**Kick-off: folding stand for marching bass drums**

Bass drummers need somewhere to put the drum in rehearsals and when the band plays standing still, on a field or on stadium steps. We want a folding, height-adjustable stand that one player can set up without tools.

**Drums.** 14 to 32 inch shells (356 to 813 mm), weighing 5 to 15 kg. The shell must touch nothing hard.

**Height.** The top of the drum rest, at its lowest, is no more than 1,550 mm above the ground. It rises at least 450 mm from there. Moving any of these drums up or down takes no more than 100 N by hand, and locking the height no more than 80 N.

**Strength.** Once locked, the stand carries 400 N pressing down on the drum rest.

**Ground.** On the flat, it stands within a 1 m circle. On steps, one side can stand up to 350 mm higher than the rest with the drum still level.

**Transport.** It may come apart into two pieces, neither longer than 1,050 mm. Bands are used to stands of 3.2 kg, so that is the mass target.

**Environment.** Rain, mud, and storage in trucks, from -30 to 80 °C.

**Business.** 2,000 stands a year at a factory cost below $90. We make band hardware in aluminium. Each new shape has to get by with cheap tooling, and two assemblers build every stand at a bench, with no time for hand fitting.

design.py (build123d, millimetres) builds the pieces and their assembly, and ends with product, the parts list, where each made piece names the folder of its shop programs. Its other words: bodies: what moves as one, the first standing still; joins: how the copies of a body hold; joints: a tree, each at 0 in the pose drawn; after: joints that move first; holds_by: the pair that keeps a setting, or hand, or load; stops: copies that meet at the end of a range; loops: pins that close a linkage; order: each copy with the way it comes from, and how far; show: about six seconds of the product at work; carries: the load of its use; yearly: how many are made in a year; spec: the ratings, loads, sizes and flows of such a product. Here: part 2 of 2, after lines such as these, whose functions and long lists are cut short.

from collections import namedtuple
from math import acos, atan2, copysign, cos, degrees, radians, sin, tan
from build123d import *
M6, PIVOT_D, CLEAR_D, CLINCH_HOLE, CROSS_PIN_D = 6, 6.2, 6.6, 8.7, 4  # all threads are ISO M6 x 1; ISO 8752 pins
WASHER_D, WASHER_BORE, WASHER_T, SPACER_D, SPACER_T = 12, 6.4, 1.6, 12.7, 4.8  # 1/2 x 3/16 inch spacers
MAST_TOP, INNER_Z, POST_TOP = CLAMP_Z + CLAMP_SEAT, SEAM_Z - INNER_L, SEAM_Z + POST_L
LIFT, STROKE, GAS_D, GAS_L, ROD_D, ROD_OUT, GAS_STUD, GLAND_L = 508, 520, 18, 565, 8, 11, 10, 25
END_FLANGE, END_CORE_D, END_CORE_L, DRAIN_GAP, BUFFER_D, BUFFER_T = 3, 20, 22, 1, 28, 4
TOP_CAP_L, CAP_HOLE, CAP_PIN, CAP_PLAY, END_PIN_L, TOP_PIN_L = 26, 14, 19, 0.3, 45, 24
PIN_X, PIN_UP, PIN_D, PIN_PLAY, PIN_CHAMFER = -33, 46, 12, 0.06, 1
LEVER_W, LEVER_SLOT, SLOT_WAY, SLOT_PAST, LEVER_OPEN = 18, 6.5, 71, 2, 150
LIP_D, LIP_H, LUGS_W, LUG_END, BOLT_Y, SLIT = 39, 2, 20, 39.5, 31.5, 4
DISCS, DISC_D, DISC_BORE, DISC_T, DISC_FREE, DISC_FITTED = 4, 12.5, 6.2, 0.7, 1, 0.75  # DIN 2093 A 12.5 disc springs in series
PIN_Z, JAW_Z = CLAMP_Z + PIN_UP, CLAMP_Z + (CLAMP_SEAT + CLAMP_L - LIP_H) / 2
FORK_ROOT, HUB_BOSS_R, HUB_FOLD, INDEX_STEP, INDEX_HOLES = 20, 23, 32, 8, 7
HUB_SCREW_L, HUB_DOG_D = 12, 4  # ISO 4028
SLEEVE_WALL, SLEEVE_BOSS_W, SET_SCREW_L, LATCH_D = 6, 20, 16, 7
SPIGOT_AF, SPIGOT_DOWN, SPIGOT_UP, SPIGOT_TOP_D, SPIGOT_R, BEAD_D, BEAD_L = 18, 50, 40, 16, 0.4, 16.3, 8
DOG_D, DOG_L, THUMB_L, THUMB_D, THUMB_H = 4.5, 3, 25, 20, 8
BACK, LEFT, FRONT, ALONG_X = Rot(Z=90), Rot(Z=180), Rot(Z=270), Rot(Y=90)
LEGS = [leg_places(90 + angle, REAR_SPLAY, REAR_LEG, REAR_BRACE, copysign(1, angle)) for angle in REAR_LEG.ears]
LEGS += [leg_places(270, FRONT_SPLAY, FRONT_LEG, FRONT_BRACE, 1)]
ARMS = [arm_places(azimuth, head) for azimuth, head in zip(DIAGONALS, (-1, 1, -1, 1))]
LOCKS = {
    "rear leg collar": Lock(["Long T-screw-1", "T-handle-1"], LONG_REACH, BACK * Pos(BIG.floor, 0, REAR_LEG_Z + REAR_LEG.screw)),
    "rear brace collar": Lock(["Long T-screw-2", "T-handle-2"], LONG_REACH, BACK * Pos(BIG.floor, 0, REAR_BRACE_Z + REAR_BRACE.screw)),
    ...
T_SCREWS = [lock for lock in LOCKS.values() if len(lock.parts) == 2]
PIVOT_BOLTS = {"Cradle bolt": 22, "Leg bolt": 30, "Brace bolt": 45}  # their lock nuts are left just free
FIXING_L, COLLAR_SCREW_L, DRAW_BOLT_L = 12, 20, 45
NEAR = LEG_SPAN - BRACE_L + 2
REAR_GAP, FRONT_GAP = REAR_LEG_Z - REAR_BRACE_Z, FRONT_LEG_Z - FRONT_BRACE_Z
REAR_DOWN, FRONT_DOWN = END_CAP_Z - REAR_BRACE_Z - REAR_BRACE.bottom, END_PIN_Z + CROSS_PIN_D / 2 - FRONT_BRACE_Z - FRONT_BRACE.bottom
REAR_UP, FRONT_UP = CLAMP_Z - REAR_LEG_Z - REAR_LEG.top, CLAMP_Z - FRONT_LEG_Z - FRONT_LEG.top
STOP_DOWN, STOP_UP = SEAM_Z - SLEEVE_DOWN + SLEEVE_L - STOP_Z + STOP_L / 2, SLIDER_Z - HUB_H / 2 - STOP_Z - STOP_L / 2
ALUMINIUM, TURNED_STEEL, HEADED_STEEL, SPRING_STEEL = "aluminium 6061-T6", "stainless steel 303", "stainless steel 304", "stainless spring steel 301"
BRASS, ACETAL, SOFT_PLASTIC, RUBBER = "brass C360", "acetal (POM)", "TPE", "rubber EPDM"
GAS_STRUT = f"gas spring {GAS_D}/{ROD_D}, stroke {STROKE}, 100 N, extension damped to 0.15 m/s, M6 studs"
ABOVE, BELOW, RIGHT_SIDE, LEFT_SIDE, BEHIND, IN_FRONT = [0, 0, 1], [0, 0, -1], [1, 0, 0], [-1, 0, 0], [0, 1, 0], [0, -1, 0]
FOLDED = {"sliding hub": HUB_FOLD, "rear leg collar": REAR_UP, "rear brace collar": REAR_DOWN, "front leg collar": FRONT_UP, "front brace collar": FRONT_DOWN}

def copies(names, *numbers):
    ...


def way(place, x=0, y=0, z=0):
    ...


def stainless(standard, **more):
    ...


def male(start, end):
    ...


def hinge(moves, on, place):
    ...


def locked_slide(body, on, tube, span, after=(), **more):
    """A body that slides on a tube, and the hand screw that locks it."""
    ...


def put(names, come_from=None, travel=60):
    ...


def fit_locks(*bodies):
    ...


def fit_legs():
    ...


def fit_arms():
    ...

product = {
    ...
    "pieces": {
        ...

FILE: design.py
        # The strut always pushes the lift up, with 100 N at the top and 135 N at the bottom: it balances a drum of 8 to 12 kg
        "Gas strut cylinder": {"bought": GAS_STRUT, "material": "steel", "finish": "black paint", "grams": 275, "threads": male(GAS_L, GAS_L + GAS_STUD)},
        "Gas strut rod": {"bought": GAS_STRUT, "material": "steel", "finish": "chrome", "grams": 230, "threads": male(-ROD_OUT, -ROD_OUT - GAS_STUD)},

        "Buffer": {"bought": f"rubber washer {ROD_D} x {BUFFER_D} x {BUFFER_T}", "material": RUBBER, "finish": "black rubber", "grams": 2.5},
        "End pin": stainless(f"spring pin ISO 8752 {CROSS_PIN_D} x {END_PIN_L}", material=SPRING_STEEL),
        "Top pin": stainless(f"spring pin ISO 8752 {CROSS_PIN_D} x {TOP_PIN_L}", material=SPRING_STEEL),
        "Disc spring": stainless(f"disc spring DIN 2093 {DISC_D} x {DISC_BORE} x {DISC_T}, free height {DISC_FREE}", material=SPRING_STEEL),
        "Thumb screw": stainless(f"knurled thumb screw M6 x {THUMB_L}, head {THUMB_D}", threads=male(0, -THUMB_L)),
        **{name: stainless(f"ISO7380 M6x{length}") for name, length in PIVOT_BOLTS.items()},
        **{name: stainless("ISO7040 M6") for name in ("Leg nut", "Brace nut", "Cradle nut")},
        "Draw bolt": stainless(f"ISO4017 M6x{DRAW_BOLT_L}"),
        "Bracket screw, thread lock": stainless(f"ISO7380 M6x{FIXING_L}"),
        "Bracket nut": stainless("CLINCH M6"),
        "Hub screw, thread lock": stainless(f"dog point set screw ISO 4028 M6 x {HUB_SCREW_L}", threads=male(0, DOG_L - HUB_SCREW_L)),  # tightened to 1.5 N m
        "Collar screw, thread lock": stainless(f"ISO7380 M6x{COLLAR_SCREW_L}"),  # tightened to 2 N m
        "Set screw, thread lock": stainless(f"ISO4026 M6x{SET_SCREW_L}"),  # tightened to 1.5 N m
        "Brace washer": {"bought": "NYLON M6"},
        "Arm washer": {"bought": "NYLON M6"},
        "Brace spacer": {"bought": f"nylon spacer {WASHER_BORE} x {SPACER_D} x {SPACER_T}", "material": "PA6", "finish": "white plastic", "grams": 0.5},
    },
    # Pivot bolts, nuts and washers float, and the two braces of a leg are separate; each is listed with one neighbour
    "bodies": {
        "mast": ["Mast-1"],  # barrel pin, draw bolt and thrust piece shift by about 1 as the lever turns
        "lever": ["Cam lever-1"],
        "inner tube": ["Inner tube-1", *copies(["Guide shoe"], 1, 2, 3, 4), "Top cap-1", "Top pin-1", "Gas strut cylinder-1"],
        "cradle": ["Cradle post-1", "Spigot-1", "Post plug-1", "Coupling sleeve-1", "Set screw, thread lock-1", "Hub-1", "Hub screw, thread lock-1",
                   *copies(["Cradle bolt", "Cradle nut"], 1, 4, 7, 10)],
        "sliding hub": ["Hub-2", *copies(["Cradle bolt", "Cradle nut"], 3, 6, 9, 12)],
        **{name.lower(): [f"{name}-1"] for name in ("Memory stop", "Rear leg collar", "Rear brace collar", "Front leg collar", "Front brace collar")},
        **{f"{body} lock": lock.parts for body, lock in LOCKS.items()},
        **{f"leg {n}": copies(["Leg", "Foot", "Leg plug", "Leg bolt", "Leg nut"], n)
           + copies(["Leg bracket", "Bracket screw, thread lock", "Bracket nut"], 2 * n - 1, 2 * n) for n in (1, 2, 3)},
        **{f"brace {n}": copies(["Brace", "Brace bolt", "Brace nut", "Brace washer", "Brace spacer"], 2 * n - 1, 2 * n) for n in (1, 2, 3)},
        **{f"arm {n}": copies(["Arm", "Ball tip", "Arm washer"], n) + copies(["Cradle bolt", "Cradle nut"], 3 * n - 1) for n in (1, 2, 3, 4)},
        **{f"link {n}": [f"Link-{n}"] for n in (1, 2, 3, 4)},
    },
    "joins": [
        # The jaws are clamped only while the lever is shut; open, they lie between the mast's end and the collar's lip
        *[["Clamp collar-1", held, "clamp"] for held in ("Mast-1", "Clamp jaw-1", "Clamp jaw-2")],
        ["Post plug-1", "Cradle post-1", "press"], ["End pin-1", "Mast-1", "press"], ["Top pin-1", "Inner tube-1", "press"],
        *[[nut, f"Leg-{n}", "press"] for n in (1, 2, 3) for nut in copies(["Bracket nut"], 2 * n - 1, 2 * n)],
        *[[f"{name}-{n}", f"Leg-{n}", "press"] for name in ("Foot", "Leg plug") for n in (1, 2, 3)],
        *[[f"Ball tip-{n}", f"Arm-{n}", "press"] for n in (1, 2, 3, 4)],
        *[[*lock.parts, "press"] for lock in T_SCREWS],
    ],
    "joints": [
        {"name": "lever", "type": "hinge", "on": "mast", "moves": "lever", "at": [PIN_X, BOLT_Y, PIN_Z], "axis": BEHIND,
         "range": [0, LEVER_OPEN], "holds_by": ["Cam lever-1", "Thrust piece-1"]},
        {"name": "lift", "type": "slide", "on": "mast", "moves": "inner tube", "at": [0, 0, MAST_TOP], "axis": ABOVE,
         "range": [0, LIFT], "after": {"lever": LEVER_OPEN}, "holds_by": ["Clamp jaw-2", "Inner tube-1"]},  # both jaws hold
        # A collar can go anywhere between the stops while its partner is NEAR or further away, and each range is given
        # for one place of the partner. To move a pair it is enough to take the weight off their feet
        *locked_slide("rear leg collar", "mast", "Mast-1", [NEAR - REAR_GAP, REAR_UP], {"rear brace collar": 0}, lifted=True),
        *locked_slide("rear brace collar", "mast", "Mast-1", [REAR_DOWN, REAR_UP + REAR_GAP - NEAR], {"rear leg collar": REAR_UP}, lifted=True),
        *locked_slide("front leg collar", "mast", "Mast-1", [NEAR - FRONT_GAP, FRONT_UP], {"front brace collar": 0}, lifted=True),
        # Both front collars go up to put the foot on a step
        *locked_slide("front brace collar", "mast", "Mast-1", [FRONT_DOWN, FRONT_UP + FRONT_GAP - NEAR], {"front leg collar": FRONT_UP}, lifted=True),
        *locked_slide("cradle", "inner tube", "Inner tube-1", [0, SPIGOT_DOWN + 5], comes_out=True),
        *locked_slide("memory stop", "cradle", "Cradle post-1", [STOP_DOWN, STOP_UP]),
        # The memory stop is pushed up against the hub, and finds the same hole next time
        *locked_slide("sliding hub", "cradle", "Cradle post-1", [STOP_DOWN - STOP_UP, HUB_FOLD], {"memory stop": STOP_DOWN}),
        *[hinge(f"leg {n}", f"{end} leg collar", leg.hip) for n, end, leg in zip((1, 2, 3), ("rear", "rear", "front"), LEGS)],
        *[hinge(f"brace {n}", f"{end} brace collar", leg.root) for n, end, leg in zip((1, 2, 3), ("rear", "rear", "front"), LEGS)],
        *[hinge(f"arm {n}", "cradle", arm.root) for n, arm in enumerate(ARMS, 1)],
        *[hinge(f"link {n}", "sliding hub", arm.link) for n, arm in enumerate(ARMS, 1)],
    ],
    "loops": [
        *[{"between": [f"leg {n}", f"brace {n}"], "at": list(leg.knee.position), "axis": way(leg.knee, y=1)} for n, leg in enumerate(LEGS, 1)],
        *[{"between": [f"arm {n}", f"link {n}"], "at": list(arm.elbow.position), "axis": way(arm.elbow, y=1)} for n, arm in enumerate(ARMS, 1)],
    ],
    "stops": [{"joint": joint, "at": at, "between": pair} for joint, at, *pair in (
        ("lever", 0, "Cam lever-1", "Thrust piece-1"), ("lever", LEVER_OPEN, "Cam lever-1", "Draw bolt-1"),
        ("lift", 0, "Inner tube-1", "Buffer-1"), ("lift", LIFT, "Guide shoe-3", "Clamp jaw-1"), ("cradle", 0, "Cradle post-1", "Inner tube-1"),
        ("rear leg collar", REAR_UP, "Rear leg collar-1", "Clamp collar-1"), ("front leg collar", FRONT_UP, "Front leg collar-1", "Clamp collar-1"),
        ("rear brace collar", REAR_DOWN, "Rear brace collar-1", "End cap-1"), ("front brace collar", FRONT_DOWN, "Front brace collar-1", "End pin-1"),
        ("memory stop", STOP_DOWN, "Memory stop-1", "Coupling sleeve-1"), ("memory stop", STOP_UP, "Memory stop-1", "Hub-2"),
        ("sliding hub", STOP_DOWN - STOP_UP, "Hub-2", "Memory stop-1"), ("sliding hub", HUB_FOLD, "Link-1", "Hub-1"))],

    "order": [
        put("Mast-1"), put(["Rear leg collar-1", "Front leg collar-1"], BELOW, 420), put(["Rear brace collar-1", "Front brace collar-1"], BELOW, 110),
        # The strut comes extended, and is pushed in only when the clamp is on
        {"group": "lift", "steps": [
            put(["Gas strut cylinder-1", "Gas strut rod-1"]), put("Top cap-1", ABOVE), put("Buffer-1", BELOW), put("End cap-1", BELOW), put("Inner tube-1", ABOVE, 620),
            put("Top pin-1", RIGHT_SIDE), put(copies(["Guide shoe"], 1, 3), RIGHT_SIDE), put(copies(["Guide shoe"], 2, 4), LEFT_SIDE)]},
        put("@lift", BELOW, 950), put("End pin-1", IN_FRONT),
        put(["Clamp jaw-1", "Clamp jaw-2"], ABOVE, 160), put("Clamp collar-1", ABOVE, 190),
        put("Collar screw, thread lock-1", LEFT_SIDE), put("Draw bolt-1", RIGHT_SIDE),
        *[put(f"Disc spring-{k + 1}", LEFT_SIDE) for k in range(DISCS)], put("Thrust piece-1", LEFT_SIDE),
        {"group": "lever", "steps": [put("Cam lever-1"), put("Barrel pin-1", BEHIND)]}, put("@lever", LEFT_SIDE),
        put("Thumb screw-1", way(FRONT, x=1)), *fit_locks("front leg collar"), *fit_legs(), *fit_locks("rear leg collar", "rear brace collar"),
        {"group": "cradle", "steps": [
            put("Cradle post-1"), put("Hub-1", ABOVE), put("Hub screw, thread lock-1", BEHIND), put("Post plug-1", ABOVE), put("Hub-2", BELOW, 100),
            put("Memory stop-1", BELOW, 70), put("Coupling sleeve-1", BELOW), put("Spigot-1", BELOW, 80), put("Set screw, thread lock-1", LEFT_SIDE), *fit_arms()]},
        put("@cradle", ABOVE), *fit_locks("sliding hub", "memory stop", "cradle"),
    ],
    "show": [{"move": move, "seconds": seconds} for move, seconds in (
        ({"lever": LEVER_OPEN}, 0.4), ({"lift": LIFT}, 1.2), ({"lever": 0}, 0.4), ({"lever": LEVER_OPEN}, 0.4), ({"lift": 0}, 1),
        ({"lever": 0} | {f"{body} lock": LOCKS[body].loose for body in FOLDED}, 0.4), (FOLDED, 1.3),
        ({body: 0 for body in FOLDED}, 1.3), ({f"{body} lock": 0 for body in FOLDED}, 0.3))],
    "carries": [{"on": copies(["Ball tip"], 1, 2, 3, 4), "newtons": 450}],  # three times the heaviest drum
    "spec": {"size": [None, None, 1372], "grams": 3200, "use": "outdoor", "celsius": [-30, 80],
             "work": [{"drive": "lift", "by": "arm", "out": "lift", "travel": LIFT}], "loads": [{"joint": "lever", "newtons": 80}]},
}
